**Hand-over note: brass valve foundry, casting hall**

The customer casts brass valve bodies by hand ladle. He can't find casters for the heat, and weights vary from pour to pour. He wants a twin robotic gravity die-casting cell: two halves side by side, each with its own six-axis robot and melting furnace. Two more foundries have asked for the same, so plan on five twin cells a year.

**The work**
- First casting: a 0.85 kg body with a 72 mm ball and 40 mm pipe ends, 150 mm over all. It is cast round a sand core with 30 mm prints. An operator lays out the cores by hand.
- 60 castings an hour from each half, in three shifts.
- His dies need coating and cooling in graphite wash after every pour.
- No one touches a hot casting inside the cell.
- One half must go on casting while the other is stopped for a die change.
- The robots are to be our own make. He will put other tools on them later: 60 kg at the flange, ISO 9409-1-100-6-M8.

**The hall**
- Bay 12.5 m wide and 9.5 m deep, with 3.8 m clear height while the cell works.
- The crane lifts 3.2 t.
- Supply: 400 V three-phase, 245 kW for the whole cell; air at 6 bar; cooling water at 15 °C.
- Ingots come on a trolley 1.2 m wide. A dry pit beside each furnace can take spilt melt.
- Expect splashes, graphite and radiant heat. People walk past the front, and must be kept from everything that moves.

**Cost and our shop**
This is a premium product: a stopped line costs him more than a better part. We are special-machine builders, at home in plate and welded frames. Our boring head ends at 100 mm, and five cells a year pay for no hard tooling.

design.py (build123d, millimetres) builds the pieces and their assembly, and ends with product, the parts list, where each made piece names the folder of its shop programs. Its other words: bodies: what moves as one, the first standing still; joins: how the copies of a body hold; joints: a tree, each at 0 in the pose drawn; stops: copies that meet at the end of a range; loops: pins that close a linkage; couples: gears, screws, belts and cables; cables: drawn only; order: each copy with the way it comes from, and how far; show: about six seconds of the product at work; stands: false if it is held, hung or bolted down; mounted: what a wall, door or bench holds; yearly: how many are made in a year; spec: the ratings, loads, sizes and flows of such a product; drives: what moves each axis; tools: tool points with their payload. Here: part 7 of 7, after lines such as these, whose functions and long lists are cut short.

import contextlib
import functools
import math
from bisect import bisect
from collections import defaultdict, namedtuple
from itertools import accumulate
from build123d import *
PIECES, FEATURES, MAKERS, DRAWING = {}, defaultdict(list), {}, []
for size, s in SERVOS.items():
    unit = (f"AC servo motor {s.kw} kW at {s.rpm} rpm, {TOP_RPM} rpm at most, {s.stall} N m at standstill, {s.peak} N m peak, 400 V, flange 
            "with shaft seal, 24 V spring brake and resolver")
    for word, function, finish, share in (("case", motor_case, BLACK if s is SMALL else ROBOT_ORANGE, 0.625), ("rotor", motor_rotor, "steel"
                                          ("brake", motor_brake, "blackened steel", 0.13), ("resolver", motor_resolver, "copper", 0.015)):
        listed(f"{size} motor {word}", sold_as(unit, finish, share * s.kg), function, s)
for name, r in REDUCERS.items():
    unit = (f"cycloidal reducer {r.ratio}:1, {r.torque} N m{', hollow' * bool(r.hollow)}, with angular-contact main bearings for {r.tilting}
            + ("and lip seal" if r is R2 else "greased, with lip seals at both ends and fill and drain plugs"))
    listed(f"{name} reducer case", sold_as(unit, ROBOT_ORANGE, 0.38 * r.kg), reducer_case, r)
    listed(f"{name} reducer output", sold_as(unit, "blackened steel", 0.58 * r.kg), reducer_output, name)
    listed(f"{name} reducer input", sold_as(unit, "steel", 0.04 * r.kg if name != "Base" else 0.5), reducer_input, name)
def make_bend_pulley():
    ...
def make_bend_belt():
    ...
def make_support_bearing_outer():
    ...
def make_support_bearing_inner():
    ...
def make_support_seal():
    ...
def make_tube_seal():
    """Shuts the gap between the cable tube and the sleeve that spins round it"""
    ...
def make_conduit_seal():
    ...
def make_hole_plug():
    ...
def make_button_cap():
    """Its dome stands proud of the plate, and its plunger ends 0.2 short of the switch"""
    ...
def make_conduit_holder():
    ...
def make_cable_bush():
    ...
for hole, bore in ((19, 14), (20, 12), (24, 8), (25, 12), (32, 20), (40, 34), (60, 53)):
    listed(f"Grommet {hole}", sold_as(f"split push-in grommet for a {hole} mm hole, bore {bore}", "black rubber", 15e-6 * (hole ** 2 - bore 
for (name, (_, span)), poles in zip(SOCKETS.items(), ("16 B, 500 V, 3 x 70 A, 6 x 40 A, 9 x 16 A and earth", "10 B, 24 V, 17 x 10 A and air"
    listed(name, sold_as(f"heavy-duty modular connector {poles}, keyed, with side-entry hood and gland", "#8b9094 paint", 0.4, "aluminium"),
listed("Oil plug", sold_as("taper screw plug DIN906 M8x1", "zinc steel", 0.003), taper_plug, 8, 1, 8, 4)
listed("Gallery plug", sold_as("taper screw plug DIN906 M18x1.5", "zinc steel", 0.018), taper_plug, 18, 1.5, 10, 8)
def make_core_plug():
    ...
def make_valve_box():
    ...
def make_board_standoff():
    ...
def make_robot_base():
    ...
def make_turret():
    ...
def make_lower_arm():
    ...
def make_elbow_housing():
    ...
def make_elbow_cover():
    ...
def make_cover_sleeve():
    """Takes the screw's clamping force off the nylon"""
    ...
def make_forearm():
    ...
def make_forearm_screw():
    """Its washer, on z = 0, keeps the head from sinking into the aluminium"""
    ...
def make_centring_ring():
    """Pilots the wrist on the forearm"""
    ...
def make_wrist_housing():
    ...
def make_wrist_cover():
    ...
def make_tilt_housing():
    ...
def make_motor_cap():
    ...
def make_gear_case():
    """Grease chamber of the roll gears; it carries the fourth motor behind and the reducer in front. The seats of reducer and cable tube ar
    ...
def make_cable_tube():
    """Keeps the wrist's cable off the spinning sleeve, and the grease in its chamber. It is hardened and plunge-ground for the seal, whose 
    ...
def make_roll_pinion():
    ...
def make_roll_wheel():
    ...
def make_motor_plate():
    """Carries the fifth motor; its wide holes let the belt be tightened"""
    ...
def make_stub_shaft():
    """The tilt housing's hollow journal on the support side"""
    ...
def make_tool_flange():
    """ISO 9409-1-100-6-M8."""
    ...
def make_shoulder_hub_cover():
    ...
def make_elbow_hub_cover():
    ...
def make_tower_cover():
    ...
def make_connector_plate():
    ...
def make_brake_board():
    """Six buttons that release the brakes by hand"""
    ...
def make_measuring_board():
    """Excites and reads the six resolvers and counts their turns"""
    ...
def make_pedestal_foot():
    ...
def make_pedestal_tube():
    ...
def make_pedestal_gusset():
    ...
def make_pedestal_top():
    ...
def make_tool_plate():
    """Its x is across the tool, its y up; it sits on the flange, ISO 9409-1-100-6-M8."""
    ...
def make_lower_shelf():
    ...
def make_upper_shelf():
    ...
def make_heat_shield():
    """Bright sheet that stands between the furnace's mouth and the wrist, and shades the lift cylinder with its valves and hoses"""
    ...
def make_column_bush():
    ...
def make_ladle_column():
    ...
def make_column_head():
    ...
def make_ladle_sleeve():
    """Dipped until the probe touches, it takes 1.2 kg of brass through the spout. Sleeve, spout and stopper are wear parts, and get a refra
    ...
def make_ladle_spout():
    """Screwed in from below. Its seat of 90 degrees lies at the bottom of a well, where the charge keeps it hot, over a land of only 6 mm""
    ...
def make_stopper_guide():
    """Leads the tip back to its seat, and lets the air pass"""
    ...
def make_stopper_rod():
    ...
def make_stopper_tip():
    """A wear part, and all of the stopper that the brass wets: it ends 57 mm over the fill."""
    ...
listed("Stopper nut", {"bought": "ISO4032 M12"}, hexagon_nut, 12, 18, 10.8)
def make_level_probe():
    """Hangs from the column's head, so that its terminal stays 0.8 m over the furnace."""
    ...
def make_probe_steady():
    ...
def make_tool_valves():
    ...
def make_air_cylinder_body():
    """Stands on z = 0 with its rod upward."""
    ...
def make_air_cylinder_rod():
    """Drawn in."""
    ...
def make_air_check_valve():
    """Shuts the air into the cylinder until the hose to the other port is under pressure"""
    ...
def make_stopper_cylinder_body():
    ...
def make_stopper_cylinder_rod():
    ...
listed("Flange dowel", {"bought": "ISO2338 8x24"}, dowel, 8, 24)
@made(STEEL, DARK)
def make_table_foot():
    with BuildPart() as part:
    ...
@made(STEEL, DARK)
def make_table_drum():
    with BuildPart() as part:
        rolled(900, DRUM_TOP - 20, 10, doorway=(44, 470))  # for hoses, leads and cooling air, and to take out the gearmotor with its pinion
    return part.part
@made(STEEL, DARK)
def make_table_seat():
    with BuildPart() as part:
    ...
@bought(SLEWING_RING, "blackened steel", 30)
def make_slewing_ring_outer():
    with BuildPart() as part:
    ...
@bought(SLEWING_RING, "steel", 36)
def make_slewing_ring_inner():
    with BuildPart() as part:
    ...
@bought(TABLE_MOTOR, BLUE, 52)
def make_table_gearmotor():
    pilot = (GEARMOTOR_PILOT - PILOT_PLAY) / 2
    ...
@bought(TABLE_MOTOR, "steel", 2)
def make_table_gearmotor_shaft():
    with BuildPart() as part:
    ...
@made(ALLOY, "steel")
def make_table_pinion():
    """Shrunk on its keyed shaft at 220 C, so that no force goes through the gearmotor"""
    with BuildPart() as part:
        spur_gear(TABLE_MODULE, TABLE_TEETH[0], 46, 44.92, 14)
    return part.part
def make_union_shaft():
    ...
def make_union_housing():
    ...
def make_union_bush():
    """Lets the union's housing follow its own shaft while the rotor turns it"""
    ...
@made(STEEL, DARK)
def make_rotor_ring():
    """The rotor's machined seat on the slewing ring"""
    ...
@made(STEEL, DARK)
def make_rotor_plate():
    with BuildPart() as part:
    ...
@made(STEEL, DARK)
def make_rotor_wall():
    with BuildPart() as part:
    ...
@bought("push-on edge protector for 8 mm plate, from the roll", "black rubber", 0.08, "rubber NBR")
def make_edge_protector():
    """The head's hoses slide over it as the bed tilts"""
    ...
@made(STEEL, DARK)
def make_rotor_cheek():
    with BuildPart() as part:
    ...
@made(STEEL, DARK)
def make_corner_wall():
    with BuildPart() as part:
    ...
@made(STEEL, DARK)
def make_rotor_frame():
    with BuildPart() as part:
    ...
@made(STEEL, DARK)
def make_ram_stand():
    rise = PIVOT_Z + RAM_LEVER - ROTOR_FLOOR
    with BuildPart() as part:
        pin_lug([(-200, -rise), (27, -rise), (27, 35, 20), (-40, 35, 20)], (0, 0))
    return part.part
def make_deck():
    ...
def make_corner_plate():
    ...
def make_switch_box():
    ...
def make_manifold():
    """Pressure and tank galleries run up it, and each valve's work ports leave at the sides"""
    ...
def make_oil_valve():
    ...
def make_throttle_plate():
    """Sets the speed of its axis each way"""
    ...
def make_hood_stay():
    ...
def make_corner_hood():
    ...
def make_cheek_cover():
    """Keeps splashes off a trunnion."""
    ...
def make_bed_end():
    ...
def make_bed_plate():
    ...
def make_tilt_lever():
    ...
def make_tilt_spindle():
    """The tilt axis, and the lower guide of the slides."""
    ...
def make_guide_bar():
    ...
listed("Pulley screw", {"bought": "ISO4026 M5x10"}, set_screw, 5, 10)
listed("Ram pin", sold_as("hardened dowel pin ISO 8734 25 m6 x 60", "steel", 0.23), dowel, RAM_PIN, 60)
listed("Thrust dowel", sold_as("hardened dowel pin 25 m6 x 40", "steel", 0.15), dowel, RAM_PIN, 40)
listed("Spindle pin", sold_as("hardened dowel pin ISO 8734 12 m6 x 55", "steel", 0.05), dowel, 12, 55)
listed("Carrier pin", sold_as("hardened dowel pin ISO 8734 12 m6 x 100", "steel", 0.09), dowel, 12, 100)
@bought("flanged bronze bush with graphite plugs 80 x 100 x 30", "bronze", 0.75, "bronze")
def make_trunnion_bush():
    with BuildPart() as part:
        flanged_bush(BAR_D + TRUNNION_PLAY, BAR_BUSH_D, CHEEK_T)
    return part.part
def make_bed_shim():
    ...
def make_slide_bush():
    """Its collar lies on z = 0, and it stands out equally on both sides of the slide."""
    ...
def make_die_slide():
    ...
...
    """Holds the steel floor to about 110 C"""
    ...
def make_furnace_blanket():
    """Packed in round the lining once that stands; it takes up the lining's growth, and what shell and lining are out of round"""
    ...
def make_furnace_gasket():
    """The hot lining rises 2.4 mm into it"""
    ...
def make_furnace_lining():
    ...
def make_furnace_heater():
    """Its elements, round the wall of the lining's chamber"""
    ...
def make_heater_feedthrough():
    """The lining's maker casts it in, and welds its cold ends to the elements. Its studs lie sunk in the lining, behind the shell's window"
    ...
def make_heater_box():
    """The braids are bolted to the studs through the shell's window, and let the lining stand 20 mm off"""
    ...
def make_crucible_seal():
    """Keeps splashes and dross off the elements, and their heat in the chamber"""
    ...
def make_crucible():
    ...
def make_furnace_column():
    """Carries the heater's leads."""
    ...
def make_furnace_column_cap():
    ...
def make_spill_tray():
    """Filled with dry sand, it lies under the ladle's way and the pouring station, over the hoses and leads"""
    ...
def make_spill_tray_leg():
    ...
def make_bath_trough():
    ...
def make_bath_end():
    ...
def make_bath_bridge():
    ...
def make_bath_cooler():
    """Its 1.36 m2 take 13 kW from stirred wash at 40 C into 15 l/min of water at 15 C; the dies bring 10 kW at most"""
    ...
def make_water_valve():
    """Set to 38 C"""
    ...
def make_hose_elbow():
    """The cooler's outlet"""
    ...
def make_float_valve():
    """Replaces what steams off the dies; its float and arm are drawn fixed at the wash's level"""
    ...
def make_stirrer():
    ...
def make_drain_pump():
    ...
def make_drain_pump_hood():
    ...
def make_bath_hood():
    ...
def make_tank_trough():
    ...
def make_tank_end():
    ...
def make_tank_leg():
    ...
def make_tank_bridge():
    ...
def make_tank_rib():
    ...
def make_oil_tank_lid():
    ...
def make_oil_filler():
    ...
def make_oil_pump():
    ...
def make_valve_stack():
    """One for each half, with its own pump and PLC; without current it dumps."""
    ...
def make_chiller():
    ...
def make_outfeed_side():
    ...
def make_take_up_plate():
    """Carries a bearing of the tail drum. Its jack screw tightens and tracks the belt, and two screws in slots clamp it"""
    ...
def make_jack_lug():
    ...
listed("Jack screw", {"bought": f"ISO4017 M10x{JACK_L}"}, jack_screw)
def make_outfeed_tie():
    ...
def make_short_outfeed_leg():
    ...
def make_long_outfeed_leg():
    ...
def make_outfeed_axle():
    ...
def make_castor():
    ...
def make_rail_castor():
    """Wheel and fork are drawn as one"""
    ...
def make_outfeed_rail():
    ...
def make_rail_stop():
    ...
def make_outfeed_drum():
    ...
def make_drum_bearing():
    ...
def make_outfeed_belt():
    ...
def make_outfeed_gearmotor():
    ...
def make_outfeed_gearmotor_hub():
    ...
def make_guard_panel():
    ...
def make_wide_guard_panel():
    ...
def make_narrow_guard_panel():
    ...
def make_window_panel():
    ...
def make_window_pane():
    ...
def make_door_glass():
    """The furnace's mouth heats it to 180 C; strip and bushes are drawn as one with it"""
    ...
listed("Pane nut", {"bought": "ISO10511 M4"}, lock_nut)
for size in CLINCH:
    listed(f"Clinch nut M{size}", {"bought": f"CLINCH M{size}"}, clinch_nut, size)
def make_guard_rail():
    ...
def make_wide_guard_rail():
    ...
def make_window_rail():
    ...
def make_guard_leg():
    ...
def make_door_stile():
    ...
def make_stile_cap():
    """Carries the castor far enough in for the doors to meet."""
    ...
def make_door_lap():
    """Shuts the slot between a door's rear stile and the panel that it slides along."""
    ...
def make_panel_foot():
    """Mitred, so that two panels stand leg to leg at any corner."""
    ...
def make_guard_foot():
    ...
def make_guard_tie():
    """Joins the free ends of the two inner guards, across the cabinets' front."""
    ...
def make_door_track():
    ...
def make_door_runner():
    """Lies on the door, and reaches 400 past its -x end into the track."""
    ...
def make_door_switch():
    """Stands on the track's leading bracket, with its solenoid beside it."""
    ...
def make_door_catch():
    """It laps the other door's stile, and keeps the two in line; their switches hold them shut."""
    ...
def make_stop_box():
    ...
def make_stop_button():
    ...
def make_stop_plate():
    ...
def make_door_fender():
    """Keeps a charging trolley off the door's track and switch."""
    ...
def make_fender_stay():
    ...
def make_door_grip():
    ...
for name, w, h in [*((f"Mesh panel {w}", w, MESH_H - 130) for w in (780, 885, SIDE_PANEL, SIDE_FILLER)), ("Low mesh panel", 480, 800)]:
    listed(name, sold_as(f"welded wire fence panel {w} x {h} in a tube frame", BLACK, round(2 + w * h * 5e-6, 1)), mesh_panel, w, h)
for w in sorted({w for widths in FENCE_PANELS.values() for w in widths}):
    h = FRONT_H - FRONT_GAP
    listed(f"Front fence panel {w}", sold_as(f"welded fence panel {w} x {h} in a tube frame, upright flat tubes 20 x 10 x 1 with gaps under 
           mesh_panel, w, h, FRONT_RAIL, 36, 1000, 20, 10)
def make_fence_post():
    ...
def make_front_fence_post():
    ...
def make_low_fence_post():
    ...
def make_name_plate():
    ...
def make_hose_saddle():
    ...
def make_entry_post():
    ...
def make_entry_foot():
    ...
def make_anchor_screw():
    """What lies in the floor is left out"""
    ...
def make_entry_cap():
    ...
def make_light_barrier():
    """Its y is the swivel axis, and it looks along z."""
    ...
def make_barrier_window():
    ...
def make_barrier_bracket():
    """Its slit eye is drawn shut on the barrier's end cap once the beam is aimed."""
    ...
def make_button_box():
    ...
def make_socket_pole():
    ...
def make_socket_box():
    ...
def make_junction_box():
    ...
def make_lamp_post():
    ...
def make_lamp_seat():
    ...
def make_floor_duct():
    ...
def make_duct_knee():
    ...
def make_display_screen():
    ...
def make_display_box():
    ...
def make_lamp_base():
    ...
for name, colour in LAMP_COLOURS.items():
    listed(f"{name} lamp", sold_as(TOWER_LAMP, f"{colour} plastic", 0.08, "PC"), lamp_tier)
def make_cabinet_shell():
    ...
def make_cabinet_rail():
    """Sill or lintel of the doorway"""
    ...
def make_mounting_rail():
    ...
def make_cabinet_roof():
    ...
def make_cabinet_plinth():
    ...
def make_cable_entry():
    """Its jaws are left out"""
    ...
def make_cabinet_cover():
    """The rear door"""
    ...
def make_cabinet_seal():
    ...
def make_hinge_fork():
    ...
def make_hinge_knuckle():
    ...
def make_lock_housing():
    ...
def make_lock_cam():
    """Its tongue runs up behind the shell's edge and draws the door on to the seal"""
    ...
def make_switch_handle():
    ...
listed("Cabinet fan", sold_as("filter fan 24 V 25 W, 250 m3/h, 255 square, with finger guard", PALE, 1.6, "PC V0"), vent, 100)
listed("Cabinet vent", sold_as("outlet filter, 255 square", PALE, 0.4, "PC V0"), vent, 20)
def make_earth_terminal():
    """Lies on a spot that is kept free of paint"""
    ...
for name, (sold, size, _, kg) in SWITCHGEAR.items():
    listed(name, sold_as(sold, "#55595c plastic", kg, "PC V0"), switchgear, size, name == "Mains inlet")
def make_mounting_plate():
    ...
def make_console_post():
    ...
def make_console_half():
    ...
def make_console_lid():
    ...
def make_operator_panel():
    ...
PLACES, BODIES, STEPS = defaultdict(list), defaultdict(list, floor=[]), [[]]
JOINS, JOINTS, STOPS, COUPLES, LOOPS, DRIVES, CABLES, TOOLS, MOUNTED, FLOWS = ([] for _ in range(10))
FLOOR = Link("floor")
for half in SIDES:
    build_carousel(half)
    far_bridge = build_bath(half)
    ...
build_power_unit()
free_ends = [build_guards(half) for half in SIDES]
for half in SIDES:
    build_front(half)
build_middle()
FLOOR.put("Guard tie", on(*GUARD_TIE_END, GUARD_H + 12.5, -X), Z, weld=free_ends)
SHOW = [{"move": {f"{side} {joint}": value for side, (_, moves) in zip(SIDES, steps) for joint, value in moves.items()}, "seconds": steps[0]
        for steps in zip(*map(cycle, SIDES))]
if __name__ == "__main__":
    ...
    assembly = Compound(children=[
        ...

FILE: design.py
        *[place * MAKERS["Grommet 60"]() for place in PLACES["Grommet 60"]],  # Grommet 60
        *[place * make_union_shaft() for place in PLACES["Union shaft"]],  # Union shaft
        *[place * make_union_housing() for place in PLACES["Union housing"]],  # Union housing
        *[place * make_union_bush() for place in PLACES["Union bush"]],  # Union bush
        *[place * make_tilt_cylinder() for place in PLACES["Tilt cylinder"]],  # Tilt cylinder
        *[place * make_tilt_rod() for place in PLACES["Tilt rod"]],  # Tilt rod
        *[place * MAKERS["Ram pin"]() for place in PLACES["Ram pin"]],  # Ram pin
        *[place * make_bed_plate() for place in PLACES["Bed plate"]],  # Bed plate
        *[place * make_bed_end() for place in PLACES["Bed end"]],  # Bed end
        *[place * make_tilt_lever() for place in PLACES["Tilt lever"]],  # Tilt lever
        *[place * MAKERS["Thrust dowel"]() for place in PLACES["Thrust dowel"]],  # Thrust dowel
        *[place * make_closing_cylinder() for place in PLACES["Closing cylinder"]],  # Closing cylinder
        *[place * make_closing_rod() for place in PLACES["Closing rod"]],  # Closing rod
        *[place * make_rod_coupler() for place in PLACES["Rod coupler"]],  # Rod coupler
        *[place * make_die_slide() for place in PLACES["Die slide"]],  # Die slide
        *[place * make_slide_bush() for place in PLACES["Slide bush"]],  # Slide bush
        *[place * make_swing_bush() for place in PLACES["Swing bush"]],  # Swing bush
        *[place * make_guide_bar() for place in PLACES["Guide bar"]],  # Guide bar
        *[place * make_centre_shim() for place in PLACES["Centre shim"]],  # Centre shim
        *[place * make_bed_shim() for place in PLACES["Bed shim"]],  # Bed shim
        *[place * make_tilt_spindle() for place in PLACES["Tilt spindle"]],  # Tilt spindle
        *[place * make_inner_head_cover() for place in PLACES["Inner head cover"]],  # Inner head cover
        *[place * make_cover_spacer() for place in PLACES["Cover spacer"]],  # Cover spacer
        *[place * make_outer_head_cover() for place in PLACES["Outer head cover"]],  # Outer head cover
        *[place * make_swing_actuator() for place in PLACES["Swing actuator"]],  # Swing actuator
        *[place * make_swing_shaft() for place in PLACES["Swing shaft"]],  # Swing shaft
        *[place * make_swing_spindle() for place in PLACES["Swing spindle"]],  # Swing spindle
        *[place * MAKERS["Spindle pin"]() for place in PLACES["Spindle pin"]],  # Spindle pin
        *[place * make_actuator_hood() for place in PLACES["Actuator hood"]],  # Actuator hood
        *[place * make_die_carrier() for place in PLACES["Die carrier"]],  # Die carrier
        *[place * make_die_plate() for place in PLACES["Die plate"]],  # Die plate
        *[place * make_die_seat() for place in PLACES["Die seat"]],  # Die seat
        *[place * make_die_half() for place in PLACES["Die half"]],  # Die half
        *[place * make_die_pin() for place in PLACES["Die pin"]],  # Die pin
        *[place * make_die_spacer() for place in PLACES["Die spacer"]],  # Die spacer
        *[place * make_ejector_cylinder() for place in PLACES["Ejector cylinder"]],  # Ejector cylinder
        *[place * make_ejector_rod() for place in PLACES["Ejector rod"]],  # Ejector rod
        *[place * make_ejector_pin() for place in PLACES["Ejector pin"]],  # Ejector pin
        *[place * MAKERS["Carrier pin"]() for place in PLACES["Carrier pin"]],  # Carrier pin
        *[place * make_keeper_die_half() for place in PLACES["Keeper die half"]],  # Keeper die half
        *[place * make_keeper_pin() for place in PLACES["Keeper pin"]],  # Keeper pin
        *[place * make_cheek_cover() for place in PLACES["Cheek cover"]],  # Cheek cover
        *[place * make_deck() for place in PLACES["Deck"]],  # Deck
        *[place * make_corner_plate() for place in PLACES["Corner plate"]],  # Corner plate
        *[place * make_switch_box() for place in PLACES["Switch box"]],  # Switch box
        *[place * make_manifold() for place in PLACES["Manifold"]],  # Manifold
        *[place * MAKERS["Gallery plug"]() for place in PLACES["Gallery plug"]],  # Gallery plug
        *[place * make_throttle_plate() for place in PLACES["Throttle plate"]],  # Throttle plate
        *[place * make_oil_valve() for place in PLACES["Oil valve"]],  # Oil valve
        *[place * make_hood_stay() for place in PLACES["Hood stay"]],  # Hood stay
        *[place * make_corner_hood() for place in PLACES["Corner hood"]],  # Corner hood
        *[place * make_bath_trough() for place in PLACES["Bath trough"]],  # Bath trough
        *[place * make_bath_end() for place in PLACES["Bath end"]],  # Bath end
        *[place * make_bath_cooler() for place in PLACES["Bath cooler"]],  # Bath cooler
        *[place * make_water_valve() for place in PLACES["Water valve"]],  # Water valve
        *[place * make_hose_elbow() for place in PLACES["Hose elbow"]],  # Hose elbow
        *[place * make_bath_bridge() for place in PLACES["Bath bridge"]],  # Bath bridge
        *[place * make_bath_hood() for place in PLACES["Bath hood"]],  # Bath hood
        *[place * make_float_valve() for place in PLACES["Float valve"]],  # Float valve
        *[place * make_stirrer() for place in PLACES["Stirrer"]],  # Stirrer
        *[place * make_drain_pump() for place in PLACES["Drain pump"]],  # Drain pump
        *[place * make_drain_pump_hood() for place in PLACES["Drain pump hood"]],  # Drain pump hood
        *[place * make_outfeed_rail() for place in PLACES["Outfeed rail"]],  # Outfeed rail
        *[place * make_rail_stop() for place in PLACES["Rail stop"]],  # Rail stop
        *[place * make_outfeed_tie() for place in PLACES["Outfeed tie"]],  # Outfeed tie
        *[place * make_outfeed_side() for place in PLACES["Outfeed side"]],  # Outfeed side
        *[place * make_short_outfeed_leg() for place in PLACES["Short outfeed leg"]],  # Short outfeed leg
        *[place * make_outfeed_axle() for place in PLACES["Outfeed axle"]],  # Outfeed axle
        *[place * make_long_outfeed_leg() for place in PLACES["Long outfeed leg"]],  # Long outfeed leg
        *[place * make_rail_castor() for place in PLACES["Rail castor"]],  # Rail castor
        *[place * make_jack_lug() for place in PLACES["Jack lug"]],  # Jack lug
        *[place * make_outfeed_drum() for place in PLACES["Outfeed drum"]],  # Outfeed drum
        *[place * make_drum_bearing() for place in PLACES["Drum bearing"]],  # Drum bearing
        *[place * make_take_up_plate() for place in PLACES["Take up plate"]],  # Take up plate
        *[place * MAKERS["Jack screw"]() for place in PLACES["Jack screw"]],  # Jack screw
        *[place * make_outfeed_gearmotor() for place in PLACES["Outfeed gearmotor"]],  # Outfeed gearmotor
        *[place * make_outfeed_gearmotor_hub() for place in PLACES["Outfeed gearmotor hub"]],  # Outfeed gearmotor hub
        *[place * make_outfeed_belt() for place in PLACES["Outfeed belt"]],  # Outfeed belt
        *[place * make_extractor_foot() for place in PLACES["Extractor foot"]],  # Extractor foot
        *[place * make_extractor_column() for place in PLACES["Extractor column"]],  # Extractor column
        *[place * make_column_apron() for place in PLACES["Column apron"]],  # Column apron
        *[place * make_column_cover() for place in PLACES["Column cover"]],  # Column cover
        *[place * make_extractor_bridge() for place in PLACES["Extractor bridge"]],  # Extractor bridge
        *[place * make_slide_beam() for place in PLACES["Slide beam"]],  # Slide beam
        *[place * make_slide_module() for place in PLACES["Slide module"]],  # Slide module
        *[place * make_slide_carriage() for place in PLACES["Slide carriage"]],  # Slide carriage
        *[place * make_slide_motor() for place in PLACES["Slide motor"]],  # Slide motor
        *[place * make_picker_plate() for place in PLACES["Picker plate"]],  # Picker plate
        *[place * make_picker_guard() for place in PLACES["Picker guard"]],  # Picker guard
        *[place * make_air_cylinder_body() for place in PLACES["Air cylinder body"]],  # Air cylinder body
        *[place * make_air_cylinder_rod() for place in PLACES["Air cylinder rod"]],  # Air cylinder rod
        *[place * make_air_check_valve() for place in PLACES["Air check valve"]],  # Air check valve
        *[place * make_picker_valves() for place in PLACES["Picker valves"]],  # Picker valves
        *[place * make_lift_bush() for place in PLACES["Lift bush"]],  # Lift bush
        *[place * make_lift_guide() for place in PLACES["Lift guide"]],  # Lift guide
        *[place * make_lift_yoke() for place in PLACES["Lift yoke"]],  # Lift yoke
        *[place * MAKERS["Gripper dowel"]() for place in PLACES["Gripper dowel"]],  # Gripper dowel
        *[place * make_gripper_body() for place in PLACES["Gripper body"]],  # Gripper body
        *[place * make_gripper_jaw() for place in PLACES["Gripper jaw"]],  # Gripper jaw
        *[place * make_column_foot() for place in PLACES["Column foot"]],  # Column foot
        *[place * make_setter_column() for place in PLACES["Setter column"]],  # Setter column
        *[place * make_setter_top() for place in PLACES["Setter top"]],  # Setter top
        *[place * make_terminal_box() for place in PLACES["Terminal box"]],  # Terminal box
        *[place * make_air_unit() for place in PLACES["Air unit"]],  # Air unit
        *[place * make_setter_drive() for place in PLACES["Setter drive"]],  # Setter drive
        *[place * make_setter_turntable() for place in PLACES["Setter turntable"]],  # Setter turntable
        *[place * make_setter_motor() for place in PLACES["Setter motor"]],  # Setter motor
        *[place * make_setter_stalk() for place in PLACES["Setter stalk"]],  # Setter stalk
        *[place * make_setter_palm() for place in PLACES["Setter palm"]],  # Setter palm
        *[place * make_core_rest_stalk() for place in PLACES["Core rest stalk"]],  # Core rest stalk
        *[place * make_core_rest() for place in PLACES["Core rest"]],  # Core rest
        *[place * make_pedestal_foot() for place in PLACES["Pedestal foot"]],  # Pedestal foot
        *[place * make_pedestal_tube() for place in PLACES["Pedestal tube"]],  # Pedestal tube
        *[place * make_pedestal_gusset() for place in PLACES["Pedestal gusset"]],  # Pedestal gusset
        *[place * make_pedestal_top() for place in PLACES["Pedestal top"]],  # Pedestal top
        *[place * make_robot_base() for place in PLACES["Robot base"]],  # Robot base
        *[place * MAKERS["Base reducer case"]() for place in PLACES["Base reducer case"]],  # Base reducer case
        *[place * MAKERS["Base reducer output"]() for place in PLACES["Base reducer output"]],  # Base reducer output
        *[place * MAKERS["Base reducer input"]() for place in PLACES["Base reducer input"]],  # Base reducer input
        *[place * make_turret() for place in PLACES["Turret"]],  # Turret
        *[place * MAKERS["Medium motor case"]() for place in PLACES["Medium motor case"]],  # Medium motor case
        *[place * MAKERS["Medium motor rotor"]() for place in PLACES["Medium motor rotor"]],  # Medium motor rotor
        *[place * MAKERS["Medium motor brake"]() for place in PLACES["Medium motor brake"]],  # Medium motor brake
        *[place * MAKERS["Medium motor resolver"]() for place in PLACES["Medium motor resolver"]],  # Medium motor resolver
        *[place * make_tower_cover() for place in PLACES["Tower cover"]],  # Tower cover
        *[place * make_cable_bush() for place in PLACES["Cable bush"]],  # Cable bush
        *[place * make_conduit_holder() for place in PLACES["Conduit holder"]],  # Conduit holder
        *[place * MAKERS["Grommet 32"]() for place in PLACES["Grommet 32"]],  # Grommet 32
        *[place * make_hole_plug() for place in PLACES["Hole plug"]],  # Hole plug
        *[place * make_connector_plate() for place in PLACES["Connector plate"]],  # Connector plate
        *[place * make_button_cap() for place in PLACES["Button cap"]],  # Button cap
        *[place * MAKERS["Power socket"]() for place in PLACES["Power socket"]],  # Power socket
        *[place * MAKERS["Signal socket"]() for place in PLACES["Signal socket"]],  # Signal socket
        *[place * make_board_standoff() for place in PLACES["Board standoff"]],  # Board standoff
        *[place * make_brake_board() for place in PLACES["Brake board"]],  # Brake board
        *[place * make_measuring_board() for place in PLACES["Measuring board"]],  # Measuring board
        *[place * MAKERS["Shoulder reducer case"]() for place in PLACES["Shoulder reducer case"]],  # Shoulder reducer case
        *[place * MAKERS["Shoulder reducer output"]() for place in PLACES["Shoulder reducer output"]],  # Shoulder reducer output
        *[place * MAKERS["Shoulder reducer input"]() for place in PLACES["Shoulder reducer input"]],  # Shoulder reducer input
        *[place * MAKERS["Large motor case"]() for place in PLACES["Large motor case"]],  # Large motor case
        *[place * MAKERS["Large motor rotor"]() for place in PLACES["Large motor rotor"]],  # Large motor rotor
        *[place * MAKERS["Large motor brake"]() for place in PLACES["Large motor brake"]],  # Large motor brake
        *[place * MAKERS["Large motor resolver"]() for place in PLACES["Large motor resolver"]],  # Large motor resolver
        *[place * MAKERS["Oil plug"]() for place in PLACES["Oil plug"]],  # Oil plug
        *[place * make_lower_arm() for place in PLACES["Lower arm"]],  # Lower arm
        *[place * make_core_plug() for place in PLACES["Core plug"]],  # Core plug
        *[place * make_elbow_housing() for place in PLACES["Elbow housing"]],  # Elbow housing
        *[place * MAKERS["Grommet 20"]() for place in PLACES["Grommet 20"]],  # Grommet 20
        *[place * make_conduit_seal() for place in PLACES["Conduit seal"]],  # Conduit seal
        *[place * MAKERS["Elbow reducer case"]() for place in PLACES["Elbow reducer case"]],  # Elbow reducer case
        *[place * MAKERS["Elbow reducer output"]() for place in PLACES["Elbow reducer output"]],  # Elbow reducer output
        *[place * MAKERS["Elbow reducer input"]() for place in PLACES["Elbow reducer input"]],  # Elbow reducer input
        *[place * make_shoulder_hub_cover() for place in PLACES["Shoulder hub cover"]],  # Shoulder hub cover
        *[place * make_elbow_hub_cover() for place in PLACES["Elbow hub cover"]],  # Elbow hub cover
        *[place * make_gear_case() for place in PLACES["Gear case"]],  # Gear case
        *[place * make_cable_tube() for place in PLACES["Cable tube"]],  # Cable tube
        *[place * MAKERS["Small motor case"]() for place in PLACES["Small motor case"]],  # Small motor case
        *[place * MAKERS["Small motor rotor"]() for place in PLACES["Small motor rotor"]],  # Small motor rotor
        *[place * MAKERS["Small motor brake"]() for place in PLACES["Small motor brake"]],  # Small motor brake
        *[place * MAKERS["Small motor resolver"]() for place in PLACES["Small motor resolver"]],  # Small motor resolver
        *[place * make_roll_pinion() for place in PLACES["Roll pinion"]],  # Roll pinion
        *[place * MAKERS["Roll reducer case"]() for place in PLACES["Roll reducer case"]],  # Roll reducer case
        *[place * MAKERS["Roll reducer output"]() for place in PLACES["Roll reducer output"]],  # Roll reducer output
        *[place * MAKERS["Roll reducer input"]() for place in PLACES["Roll reducer input"]],  # Roll reducer input
        *[place * make_roll_wheel() for place in PLACES["Roll wheel"]],  # Roll wheel
        *[place * make_tube_seal() for place in PLACES["Tube seal"]],  # Tube seal
        *[place * MAKERS["Grommet 19"]() for place in PLACES["Grommet 19"]],  # Grommet 19
        *[place * make_elbow_cover() for place in PLACES["Elbow cover"]],  # Elbow cover
        *[place * make_cover_sleeve() for place in PLACES["Cover sleeve"]],  # Cover sleeve
        *[place * make_valve_box() for place in PLACES["Valve box"]],  # Valve box
        *[place * make_forearm() for place in PLACES["Forearm"]],  # Forearm
        *[place * make_forearm_screw() for place in PLACES["Forearm screw"]],  # Forearm screw
        *[place * make_centring_ring() for place in PLACES["Centring ring"]],  # Centring ring
        *[place * make_wrist_housing() for place in PLACES["Wrist housing"]],  # Wrist housing
        *[place * make_support_seal() for place in PLACES["Support seal"]],  # Support seal
        *[place * make_tilt_housing() for place in PLACES["Tilt housing"]],  # Tilt housing
        *[place * MAKERS["Turn reducer case"]() for place in PLACES["Turn reducer case"]],  # Turn reducer case
        *[place * MAKERS["Turn reducer output"]() for place in PLACES["Turn reducer output"]],  # Turn reducer output
        *[place * MAKERS["Turn reducer input"]() for place in PLACES["Turn reducer input"]],  # Turn reducer input
        *[place * make_motor_cap() for place in PLACES["Motor cap"]],  # Motor cap
        *[place * MAKERS["Bend reducer case"]() for place in PLACES["Bend reducer case"]],  # Bend reducer case
        *[place * MAKERS["Bend reducer output"]() for place in PLACES["Bend reducer output"]],  # Bend reducer output
        *[place * MAKERS["Bend reducer input"]() for place in PLACES["Bend reducer input"]],  # Bend reducer input
        *[place * make_motor_plate() for place in PLACES["Motor plate"]],  # Motor plate
        *[place * make_bend_pulley() for place in PLACES["Bend pulley"]],  # Bend pulley
        *[place * make_bend_belt() for place in PLACES["Bend belt"]],  # Bend belt
        *[place * MAKERS["Pulley screw"]() for place in PLACES["Pulley screw"]],  # Pulley screw
        *[place * make_support_bearing_outer() for place in PLACES["Support bearing outer"]],  # Support bearing outer
        *[place * make_support_bearing_inner() for place in PLACES["Support bearing inner"]],  # Support bearing inner
        *[place * make_stub_shaft() for place in PLACES["Stub shaft"]],  # Stub shaft
        *[place * MAKERS["Grommet 24"]() for place in PLACES["Grommet 24"]],  # Grommet 24
        *[place * make_wrist_cover() for place in PLACES["Wrist cover"]],  # Wrist cover
        *[place * make_tool_flange() for place in PLACES["Tool flange"]],  # Tool flange
        *[place * MAKERS["Flange dowel"]() for place in PLACES["Flange dowel"]],  # Flange dowel
        *[place * make_tool_plate() for place in PLACES["Tool plate"]],  # Tool plate
        *[place * make_tool_valves() for place in PLACES["Tool valves"]],  # Tool valves
        *[place * make_lower_shelf() for place in PLACES["Lower shelf"]],  # Lower shelf
        *[place * make_heat_shield() for place in PLACES["Heat shield"]],  # Heat shield
        *[place * make_upper_shelf() for place in PLACES["Upper shelf"]],  # Upper shelf
        *[place * make_column_bush() for place in PLACES["Column bush"]],  # Column bush
        *[place * make_ladle_column() for place in PLACES["Ladle column"]],  # Ladle column
        *[place * make_column_head() for place in PLACES["Column head"]],  # Column head
        *[place * make_stopper_cylinder_body() for place in PLACES["Stopper cylinder body"]],  # Stopper cylinder body
        *[place * make_stopper_cylinder_rod() for place in PLACES["Stopper cylinder rod"]],  # Stopper cylinder rod
        *[place * make_stopper_rod() for place in PLACES["Stopper rod"]],  # Stopper rod
        *[place * MAKERS["Stopper nut"]() for place in PLACES["Stopper nut"]],  # Stopper nut
        *[place * make_stopper_tip() for place in PLACES["Stopper tip"]],  # Stopper tip
        *[place * make_ladle_sleeve() for place in PLACES["Ladle sleeve"]],  # Ladle sleeve
        *[place * make_stopper_guide() for place in PLACES["Stopper guide"]],  # Stopper guide
        *[place * make_ladle_spout() for place in PLACES["Ladle spout"]],  # Ladle spout
        *[place * make_probe_steady() for place in PLACES["Probe steady"]],  # Probe steady
        *[place * make_level_probe() for place in PLACES["Level probe"]],  # Level probe
        *[place * make_furnace_skid() for place in PLACES["Furnace skid"]],  # Furnace skid
        *[place * make_furnace_floor() for place in PLACES["Furnace floor"]],  # Furnace floor
        *[place * make_furnace_shell() for place in PLACES["Furnace shell"]],  # Furnace shell
        *[place * make_furnace_rim() for place in PLACES["Furnace rim"]],  # Furnace rim
        *[place * make_terminal_pad() for place in PLACES["Terminal pad"]],  # Terminal pad
        *[place * make_furnace_slab() for place in PLACES["Furnace slab"]],  # Furnace slab
        *[place * make_furnace_lining() for place in PLACES["Furnace lining"]],  # Furnace lining
        *[place * make_furnace_heater() for place in PLACES["Furnace heater"]],  # Furnace heater
        *[place * make_heater_feedthrough() for place in PLACES["Heater feedthrough"]],  # Heater feedthrough
        *[place * make_furnace_blanket() for place in PLACES["Furnace blanket"]],  # Furnace blanket
        *[place * make_furnace_spout() for place in PLACES["Furnace spout"]],  # Furnace spout
        *[place * make_crucible() for place in PLACES["Crucible"]],  # Crucible
        *[place * make_crucible_seal() for place in PLACES["Crucible seal"]],  # Crucible seal
        *[place * make_furnace_gasket() for place in PLACES["Furnace gasket"]],  # Furnace gasket
        *[place * make_furnace_top() for place in PLACES["Furnace top"]],  # Furnace top
        *[place * make_heater_box() for place in PLACES["Heater box"]],  # Heater box
        *[place * make_earth_terminal() for place in PLACES["Earth terminal"]],  # Earth terminal
        *[place * make_furnace_column() for place in PLACES["Furnace column"]],  # Furnace column
        *[place * make_furnace_column_cap() for place in PLACES["Furnace column cap"]],  # Furnace column cap
        *[place * MAKERS["Grommet 40"]() for place in PLACES["Grommet 40"]],  # Grommet 40
        *[place * make_spill_tray() for place in PLACES["Spill tray"]],  # Spill tray
        *[place * make_spill_tray_leg() for place in PLACES["Spill tray leg"]],  # Spill tray leg
        *[place * make_tank_trough() for place in PLACES["Tank trough"]],  # Tank trough
        *[place * make_tank_end() for place in PLACES["Tank end"]],  # Tank end
        *[place * make_tank_leg() for place in PLACES["Tank leg"]],  # Tank leg
        *[place * make_tank_rib() for place in PLACES["Tank rib"]],  # Tank rib
        *[place * make_tank_bridge() for place in PLACES["Tank bridge"]],  # Tank bridge
        *[place * make_cabinet_plinth() for place in PLACES["Cabinet plinth"]],  # Cabinet plinth
        *[place * make_guard_foot() for place in PLACES["Guard foot"]],  # Guard foot
        *[place * make_cabinet_shell() for place in PLACES["Cabinet shell"]],  # Cabinet shell
        *[place * make_mounting_rail() for place in PLACES["Mounting rail"]],  # Mounting rail
        *[place * make_cabinet_rail() for place in PLACES["Cabinet rail"]],  # Cabinet rail
        *[place * make_mounting_plate() for place in PLACES["Mounting plate"]],  # Mounting plate
        *[place * MAKERS["Clinch nut M5"]() for place in PLACES["Clinch nut M5"]],  # Clinch nut M5
        *[place * make_cable_entry() for place in PLACES["Cable entry"]],  # Cable entry
        *[place * make_cabinet_roof() for place in PLACES["Cabinet roof"]],  # Cabinet roof
        *[place * MAKERS["Cell PLC"]() for place in PLACES["Cell PLC"]],  # Cell PLC
        *[place * MAKERS["Control supply"]() for place in PLACES["Control supply"]],  # Control supply
        *[place * MAKERS["Stop contactors"]() for place in PLACES["Stop contactors"]],  # Stop contactors
        *[place * MAKERS["Pump starter"]() for place in PLACES["Pump starter"]],  # Pump starter
        *[place * MAKERS["Heater controller"]() for place in PLACES["Heater controller"]],  # Heater controller
        *[place * MAKERS["Mains inlet"]() for place in PLACES["Mains inlet"]],  # Mains inlet
        *[place * MAKERS["Drive rack"]() for place in PLACES["Drive rack"]],  # Drive rack
        *[place * make_cabinet_cover() for place in PLACES["Cabinet cover"]],  # Cabinet cover
        *[place * make_lock_housing() for place in PLACES["Lock housing"]],  # Lock housing
        *[place * make_lock_cam() for place in PLACES["Lock cam"]],  # Lock cam
        *[place * make_hinge_fork() for place in PLACES["Hinge fork"]],  # Hinge fork
        *[place * make_hinge_knuckle() for place in PLACES["Hinge knuckle"]],  # Hinge knuckle
        *[place * make_cabinet_seal() for place in PLACES["Cabinet seal"]],  # Cabinet seal
        *[place * MAKERS["Cabinet fan"]() for place in PLACES["Cabinet fan"]],  # Cabinet fan
        *[place * MAKERS["Cabinet vent"]() for place in PLACES["Cabinet vent"]],  # Cabinet vent
        *[place * make_switch_handle() for place in PLACES["Switch handle"]],  # Switch handle
        *[place * make_console_post() for place in PLACES["Console post"]],  # Console post
        *[place * make_console_lid() for place in PLACES["Console lid"]],  # Console lid
        *[place * make_console_half() for place in PLACES["Console half"]],  # Console half
        *[place * make_lid_lug() for place in PLACES["Lid lug"]],  # Lid lug
        *[place * make_operator_panel() for place in PLACES["Operator panel"]],  # Operator panel
        *[place * make_stop_plate() for place in PLACES["Stop plate"]],  # Stop plate
        *[place * make_stop_box() for place in PLACES["Stop box"]],  # Stop box
        *[place * make_stop_button() for place in PLACES["Stop button"]],  # Stop button
        *[place * make_oil_tank_lid() for place in PLACES["Oil tank lid"]],  # Oil tank lid
        *[place * make_oil_filler() for place in PLACES["Oil filler"]],  # Oil filler
        *[place * make_oil_pump() for place in PLACES["Oil pump"]],  # Oil pump
        *[place * make_valve_stack() for place in PLACES["Valve stack"]],  # Valve stack
        *[place * make_chiller() for place in PLACES["Chiller"]],  # Chiller
        *[place * make_guard_panel() for place in PLACES["Guard panel"]],  # Guard panel
        *[place * make_guard_rail() for place in PLACES["Guard rail"]],  # Guard rail
        *[place * make_guard_leg() for place in PLACES["Guard leg"]],  # Guard leg
        *[place * make_panel_foot() for place in PLACES["Panel foot"]],  # Panel foot
        *[place * make_fender_stay() for place in PLACES["Fender stay"]],  # Fender stay
        *[place * make_door_fender() for place in PLACES["Door fender"]],  # Door fender
        *[place * make_door_track() for place in PLACES["Door track"]],  # Door track
        *[place * make_door_runner() for place in PLACES["Door runner"]],  # Door runner
        *[place * make_door_switch() for place in PLACES["Door switch"]],  # Door switch
        *[place * make_window_panel() for place in PLACES["Window panel"]],  # Window panel
        *[place * make_window_rail() for place in PLACES["Window rail"]],  # Window rail
        *[place * make_door_stile() for place in PLACES["Door stile"]],  # Door stile
        *[place * make_stile_cap() for place in PLACES["Stile cap"]],  # Stile cap
        *[place * make_door_grip() for place in PLACES["Door grip"]],  # Door grip
        *[place * make_castor() for place in PLACES["Castor"]],  # Castor
        *[place * make_door_glass() for place in PLACES["Door glass"]],  # Door glass
        *[place * MAKERS["Pane nut"]() for place in PLACES["Pane nut"]],  # Pane nut
        *[place * make_door_lap() for place in PLACES["Door lap"]],  # Door lap
        *[place * make_door_catch() for place in PLACES["Door catch"]],  # Door catch
        *[place * make_lamp_seat() for place in PLACES["Lamp seat"]],  # Lamp seat
        *[place * make_lamp_base() for place in PLACES["Lamp base"]],  # Lamp base
        *[place * MAKERS["Red lamp"]() for place in PLACES["Red lamp"]],  # Red lamp
        *[place * MAKERS["Yellow lamp"]() for place in PLACES["Yellow lamp"]],  # Yellow lamp
        *[place * make_wide_guard_panel() for place in PLACES["Wide guard panel"]],  # Wide guard panel
        *[place * make_wide_guard_rail() for place in PLACES["Wide guard rail"]],  # Wide guard rail
        *[place * make_window_pane() for place in PLACES["Window pane"]],  # Window pane
        *[place * make_narrow_guard_panel() for place in PLACES["Narrow guard panel"]],  # Narrow guard panel
        *[place * make_front_fence_post() for place in PLACES["Front fence post"]],  # Front fence post
        *[place * make_fence_post() for place in PLACES["Fence post"]],  # Fence post
        *[place * MAKERS["Front fence panel 660"]() for place in PLACES["Front fence panel 660"]],  # Front fence panel 660
        *[place * MAKERS["Front fence panel 1320"]() for place in PLACES["Front fence panel 1320"]],  # Front fence panel 1320
        *[place * MAKERS["Front fence panel 1020"]() for place in PLACES["Front fence panel 1020"]],  # Front fence panel 1020
        *[place * make_name_plate() for place in PLACES["Name plate"]],  # Name plate
        *[place * make_hose_saddle() for place in PLACES["Hose saddle"]],  # Hose saddle
        *[place * make_low_fence_post() for place in PLACES["Low fence post"]],  # Low fence post
        *[place * MAKERS["Low mesh panel"]() for place in PLACES["Low mesh panel"]],  # Low mesh panel
        *[place * MAKERS["Mesh panel 1160"]() for place in PLACES["Mesh panel 1160"]],  # Mesh panel 1160
        *[place * make_entry_foot() for place in PLACES["Entry foot"]],  # Entry foot
        *[place * make_entry_post() for place in PLACES["Entry post"]],  # Entry post
        *[place * make_entry_cap() for place in PLACES["Entry cap"]],  # Entry cap
        *[place * make_anchor_screw() for place in PLACES["Anchor screw"]],  # Anchor screw
        *[place * make_light_barrier() for place in PLACES["Light barrier"]],  # Light barrier
        *[place * make_barrier_window() for place in PLACES["Barrier window"]],  # Barrier window
        *[place * make_barrier_bracket() for place in PLACES["Barrier bracket"]],  # Barrier bracket
        *[place * make_button_box() for place in PLACES["Button box"]],  # Button box
        *[place * make_lamp_post() for place in PLACES["Lamp post"]],  # Lamp post
        *[place * make_floor_duct() for place in PLACES["Floor duct"]],  # Floor duct
        *[place * make_duct_knee() for place in PLACES["Duct knee"]],  # Duct knee
        *[place * MAKERS["Blue lamp"]() for place in PLACES["Blue lamp"]],  # Blue lamp
        *[place * MAKERS["Green lamp"]() for place in PLACES["Green lamp"]],  # Green lamp
        *[place * MAKERS["Grommet 25"]() for place in PLACES["Grommet 25"]],  # Grommet 25
        *[place * make_display_box() for place in PLACES["Display box"]],  # Display box
        *[place * make_display_screen() for place in PLACES["Display screen"]],  # Display screen
        *[place * MAKERS["Front fence panel 885"]() for place in PLACES["Front fence panel 885"]],  # Front fence panel 885
        *[place * MAKERS["Mesh panel 885"]() for place in PLACES["Mesh panel 885"]],  # Mesh panel 885
        *[place * MAKERS["Mesh panel 95"]() for place in PLACES["Mesh panel 95"]],  # Mesh panel 95
        *[place * make_socket_pole() for place in PLACES["Socket pole"]],  # Socket pole
        *[place * make_socket_box() for place in PLACES["Socket box"]],  # Socket box
        *[place * make_junction_box() for place in PLACES["Junction box"]],  # Junction box
        *[place * MAKERS["Mesh panel 780"]() for place in PLACES["Mesh panel 780"]],  # Mesh panel 780
        *[place * make_guard_tie() for place in PLACES["Guard tie"]],  # Guard tie
        *[place * MAKERS["Screw M3x6"]() for place in PLACES["Screw M3x6"]],  # Screw M3x6
        *[place * MAKERS["Screw M4x8"]() for place in PLACES["Screw M4x8"]],  # Screw M4x8
        *[place * MAKERS["Screw M4x12"]() for place in PLACES["Screw M4x12"]],  # Screw M4x12
        *[place * MAKERS["Screw M5x8"]() for place in PLACES["Screw M5x8"]],  # Screw M5x8
        *[place * MAKERS["Screw M5x10"]() for place in PLACES["Screw M5x10"]],  # Screw M5x10
        *[place * MAKERS["Screw M5x16"]() for place in PLACES["Screw M5x16"]],  # Screw M5x16
        *[place * MAKERS["Screw M5x20"]() for place in PLACES["Screw M5x20"]],  # Screw M5x20
        *[place * MAKERS["Screw M5x25"]() for place in PLACES["Screw M5x25"]],  # Screw M5x25
        *[place * MAKERS["Screw M5x70"]() for place in PLACES["Screw M5x70"]],  # Screw M5x70
        *[place * MAKERS["Screw M5x90"]() for place in PLACES["Screw M5x90"]],  # Screw M5x90
        *[place * MAKERS["Screw M6x12"]() for place in PLACES["Screw M6x12"]],  # Screw M6x12
        *[place * MAKERS["Screw M6x16"]() for place in PLACES["Screw M6x16"]],  # Screw M6x16
        *[place * MAKERS["Screw M6x20"]() for place in PLACES["Screw M6x20"]],  # Screw M6x20
        *[place * MAKERS["Screw M6x25"]() for place in PLACES["Screw M6x25"]],  # Screw M6x25

        *[place * MAKERS["Screw M6x30"]() for place in PLACES["Screw M6x30"]],  # Screw M6x30
        *[place * MAKERS["Screw M6x50"]() for place in PLACES["Screw M6x50"]],  # Screw M6x50
        *[place * MAKERS["Screw M6x60"]() for place in PLACES["Screw M6x60"]],  # Screw M6x60
        *[place * MAKERS["Screw M8x16"]() for place in PLACES["Screw M8x16"]],  # Screw M8x16
        *[place * MAKERS["Screw M8x20"]() for place in PLACES["Screw M8x20"]],  # Screw M8x20
        *[place * MAKERS["Screw M8x25"]() for place in PLACES["Screw M8x25"]],  # Screw M8x25
        *[place * MAKERS["Screw M8x30"]() for place in PLACES["Screw M8x30"]],  # Screw M8x30
        *[place * MAKERS["Screw M8x70"]() for place in PLACES["Screw M8x70"]],  # Screw M8x70
        *[place * MAKERS["Screw M10x20"]() for place in PLACES["Screw M10x20"]],  # Screw M10x20
        *[place * MAKERS["Screw M10x25"]() for place in PLACES["Screw M10x25"]],  # Screw M10x25
        *[place * MAKERS["Screw M10x30"]() for place in PLACES["Screw M10x30"]],  # Screw M10x30
        *[place * MAKERS["Screw M10x35"]() for place in PLACES["Screw M10x35"]],  # Screw M10x35
        *[place * MAKERS["Screw M10x40"]() for place in PLACES["Screw M10x40"]],  # Screw M10x40
        *[place * MAKERS["Screw M12x35"]() for place in PLACES["Screw M12x35"]],  # Screw M12x35
        *[place * MAKERS["Screw M12x40"]() for place in PLACES["Screw M12x40"]],  # Screw M12x40
        *[place * MAKERS["Screw M12x45"]() for place in PLACES["Screw M12x45"]],  # Screw M12x45
        *[place * MAKERS["Screw M12x50"]() for place in PLACES["Screw M12x50"]],  # Screw M12x50
        *[place * MAKERS["Screw M12x55"]() for place in PLACES["Screw M12x55"]],  # Screw M12x55
        *[place * MAKERS["Screw M12x65"]() for place in PLACES["Screw M12x65"]],  # Screw M12x65
        *[place * MAKERS["Screw M12x110"]() for place in PLACES["Screw M12x110"]],  # Screw M12x110
        *[place * MAKERS["Screw M16x55"]() for place in PLACES["Screw M16x55"]],  # Screw M16x55
        *[place * MAKERS["Screw M16x130"]() for place in PLACES["Screw M16x130"]],  # Screw M16x130
    ])

product = {
    "name": "Twin robotic brass casting cell",
    "yearly": 5,
    "pieces": {name: PIECES[name] for name in PLACES},
    "bodies": BODIES,
    "joins": JOINS,
    "joints": JOINTS,
    "stops": STOPS,
    "couples": COUPLES,
    "loops": LOOPS,
    "drives": DRIVES,
    "tools": TOOLS,
    # Rails of each half, from its cabinet, each with its fuses behind the main switch:
    #   400 V 3 ph 63 A by 4 x 16 mm2 through the stop contactors to the pump starter, which guards the oil pump, 15 A, against overload and closes only on the PLC's start signal,
    #     and to the drive rack: table 5 A, two slide servos 2.5 A (7.5 peak), setter 1.2 A, outfeed 0.7 A, stirrers and drain pump 0.8 A,
    #     each by a hybrid lead that also carries its earth, brake and encoder. The chiller, 9 A, has its own feed and main switch, and runs whichever half is stopped
    #   400 V 3 ph 160 A to the heater controller: furnace elements 144 A by 4 x 50 mm2 to the furnace's terminal box, with thermocouple and cut-out on the same run
    #   24 V 40 A from the control supply to the cabinet's fan and the PLC: eighteen oil valves 1.3 A each and the switch boxes through the union's slip ring,
    #     air valves, lamps, display, operator panel, light barriers, door switches, button station and stop buttons
    #   Oil at 80 bar from the half's own pump through its valve stack and union to a manifold for each head, and back through the throttles to the tank
    #   Air at 6 bar from the service unit to the pickers, and through the signal socket and the robot's harness to the ladle
    #   Hose fittings and tees, and the leads of the cylinders' end switches, which follow their hoses, are left out
    # Robot: its controller is left out. The power socket takes the six motors (400 V; 30, 60, 30 A peak for axes 1 to 3, 7 A for 4 to 6), the signal socket
    #   24 V 4 A for the brake board, which lifts the six brakes, RS-485 from the measuring board, which reads the six resolvers, and the ladle's valves, end switches and probe
    # The three emergency stops of a half (entry, console and furnace doors), its doors and light barriers are two-channel inputs of the PLC; they drop the stop contactors,
    #   that half's dump valves and the robot's drives; an emergency stop also drops the heater's contactor
    # The table indexes, and a die shuts, only while the swing actuators' end switches report the carriers facing each other
    # The carriers swing out only once the tilt cylinder's end switch reports the bed upright
    # Each lift's end switches are inputs of the PLC, by its valves' lead: the table indexes only while extractor and setter report raised,
    #   and the setter swings, or the robot leaves furnace or die, only while its own lift does
    "cables": CABLES,
    "order": STEPS[0],
    "show": SHOW,
    "stands": False,
    "mounted": MOUNTED,
    "spec": {"grams": 13_700_000, "volts": 400, "watts": 245_000, "flows": FLOWS,
             "hot": {f"Furnace {word}-{k}": heat for word, heat in (("heater", 1200), ("lining", 1100)) for k in (1, 2)}, "mates": [["Tool flange-1", "PCD 100"]]},
}
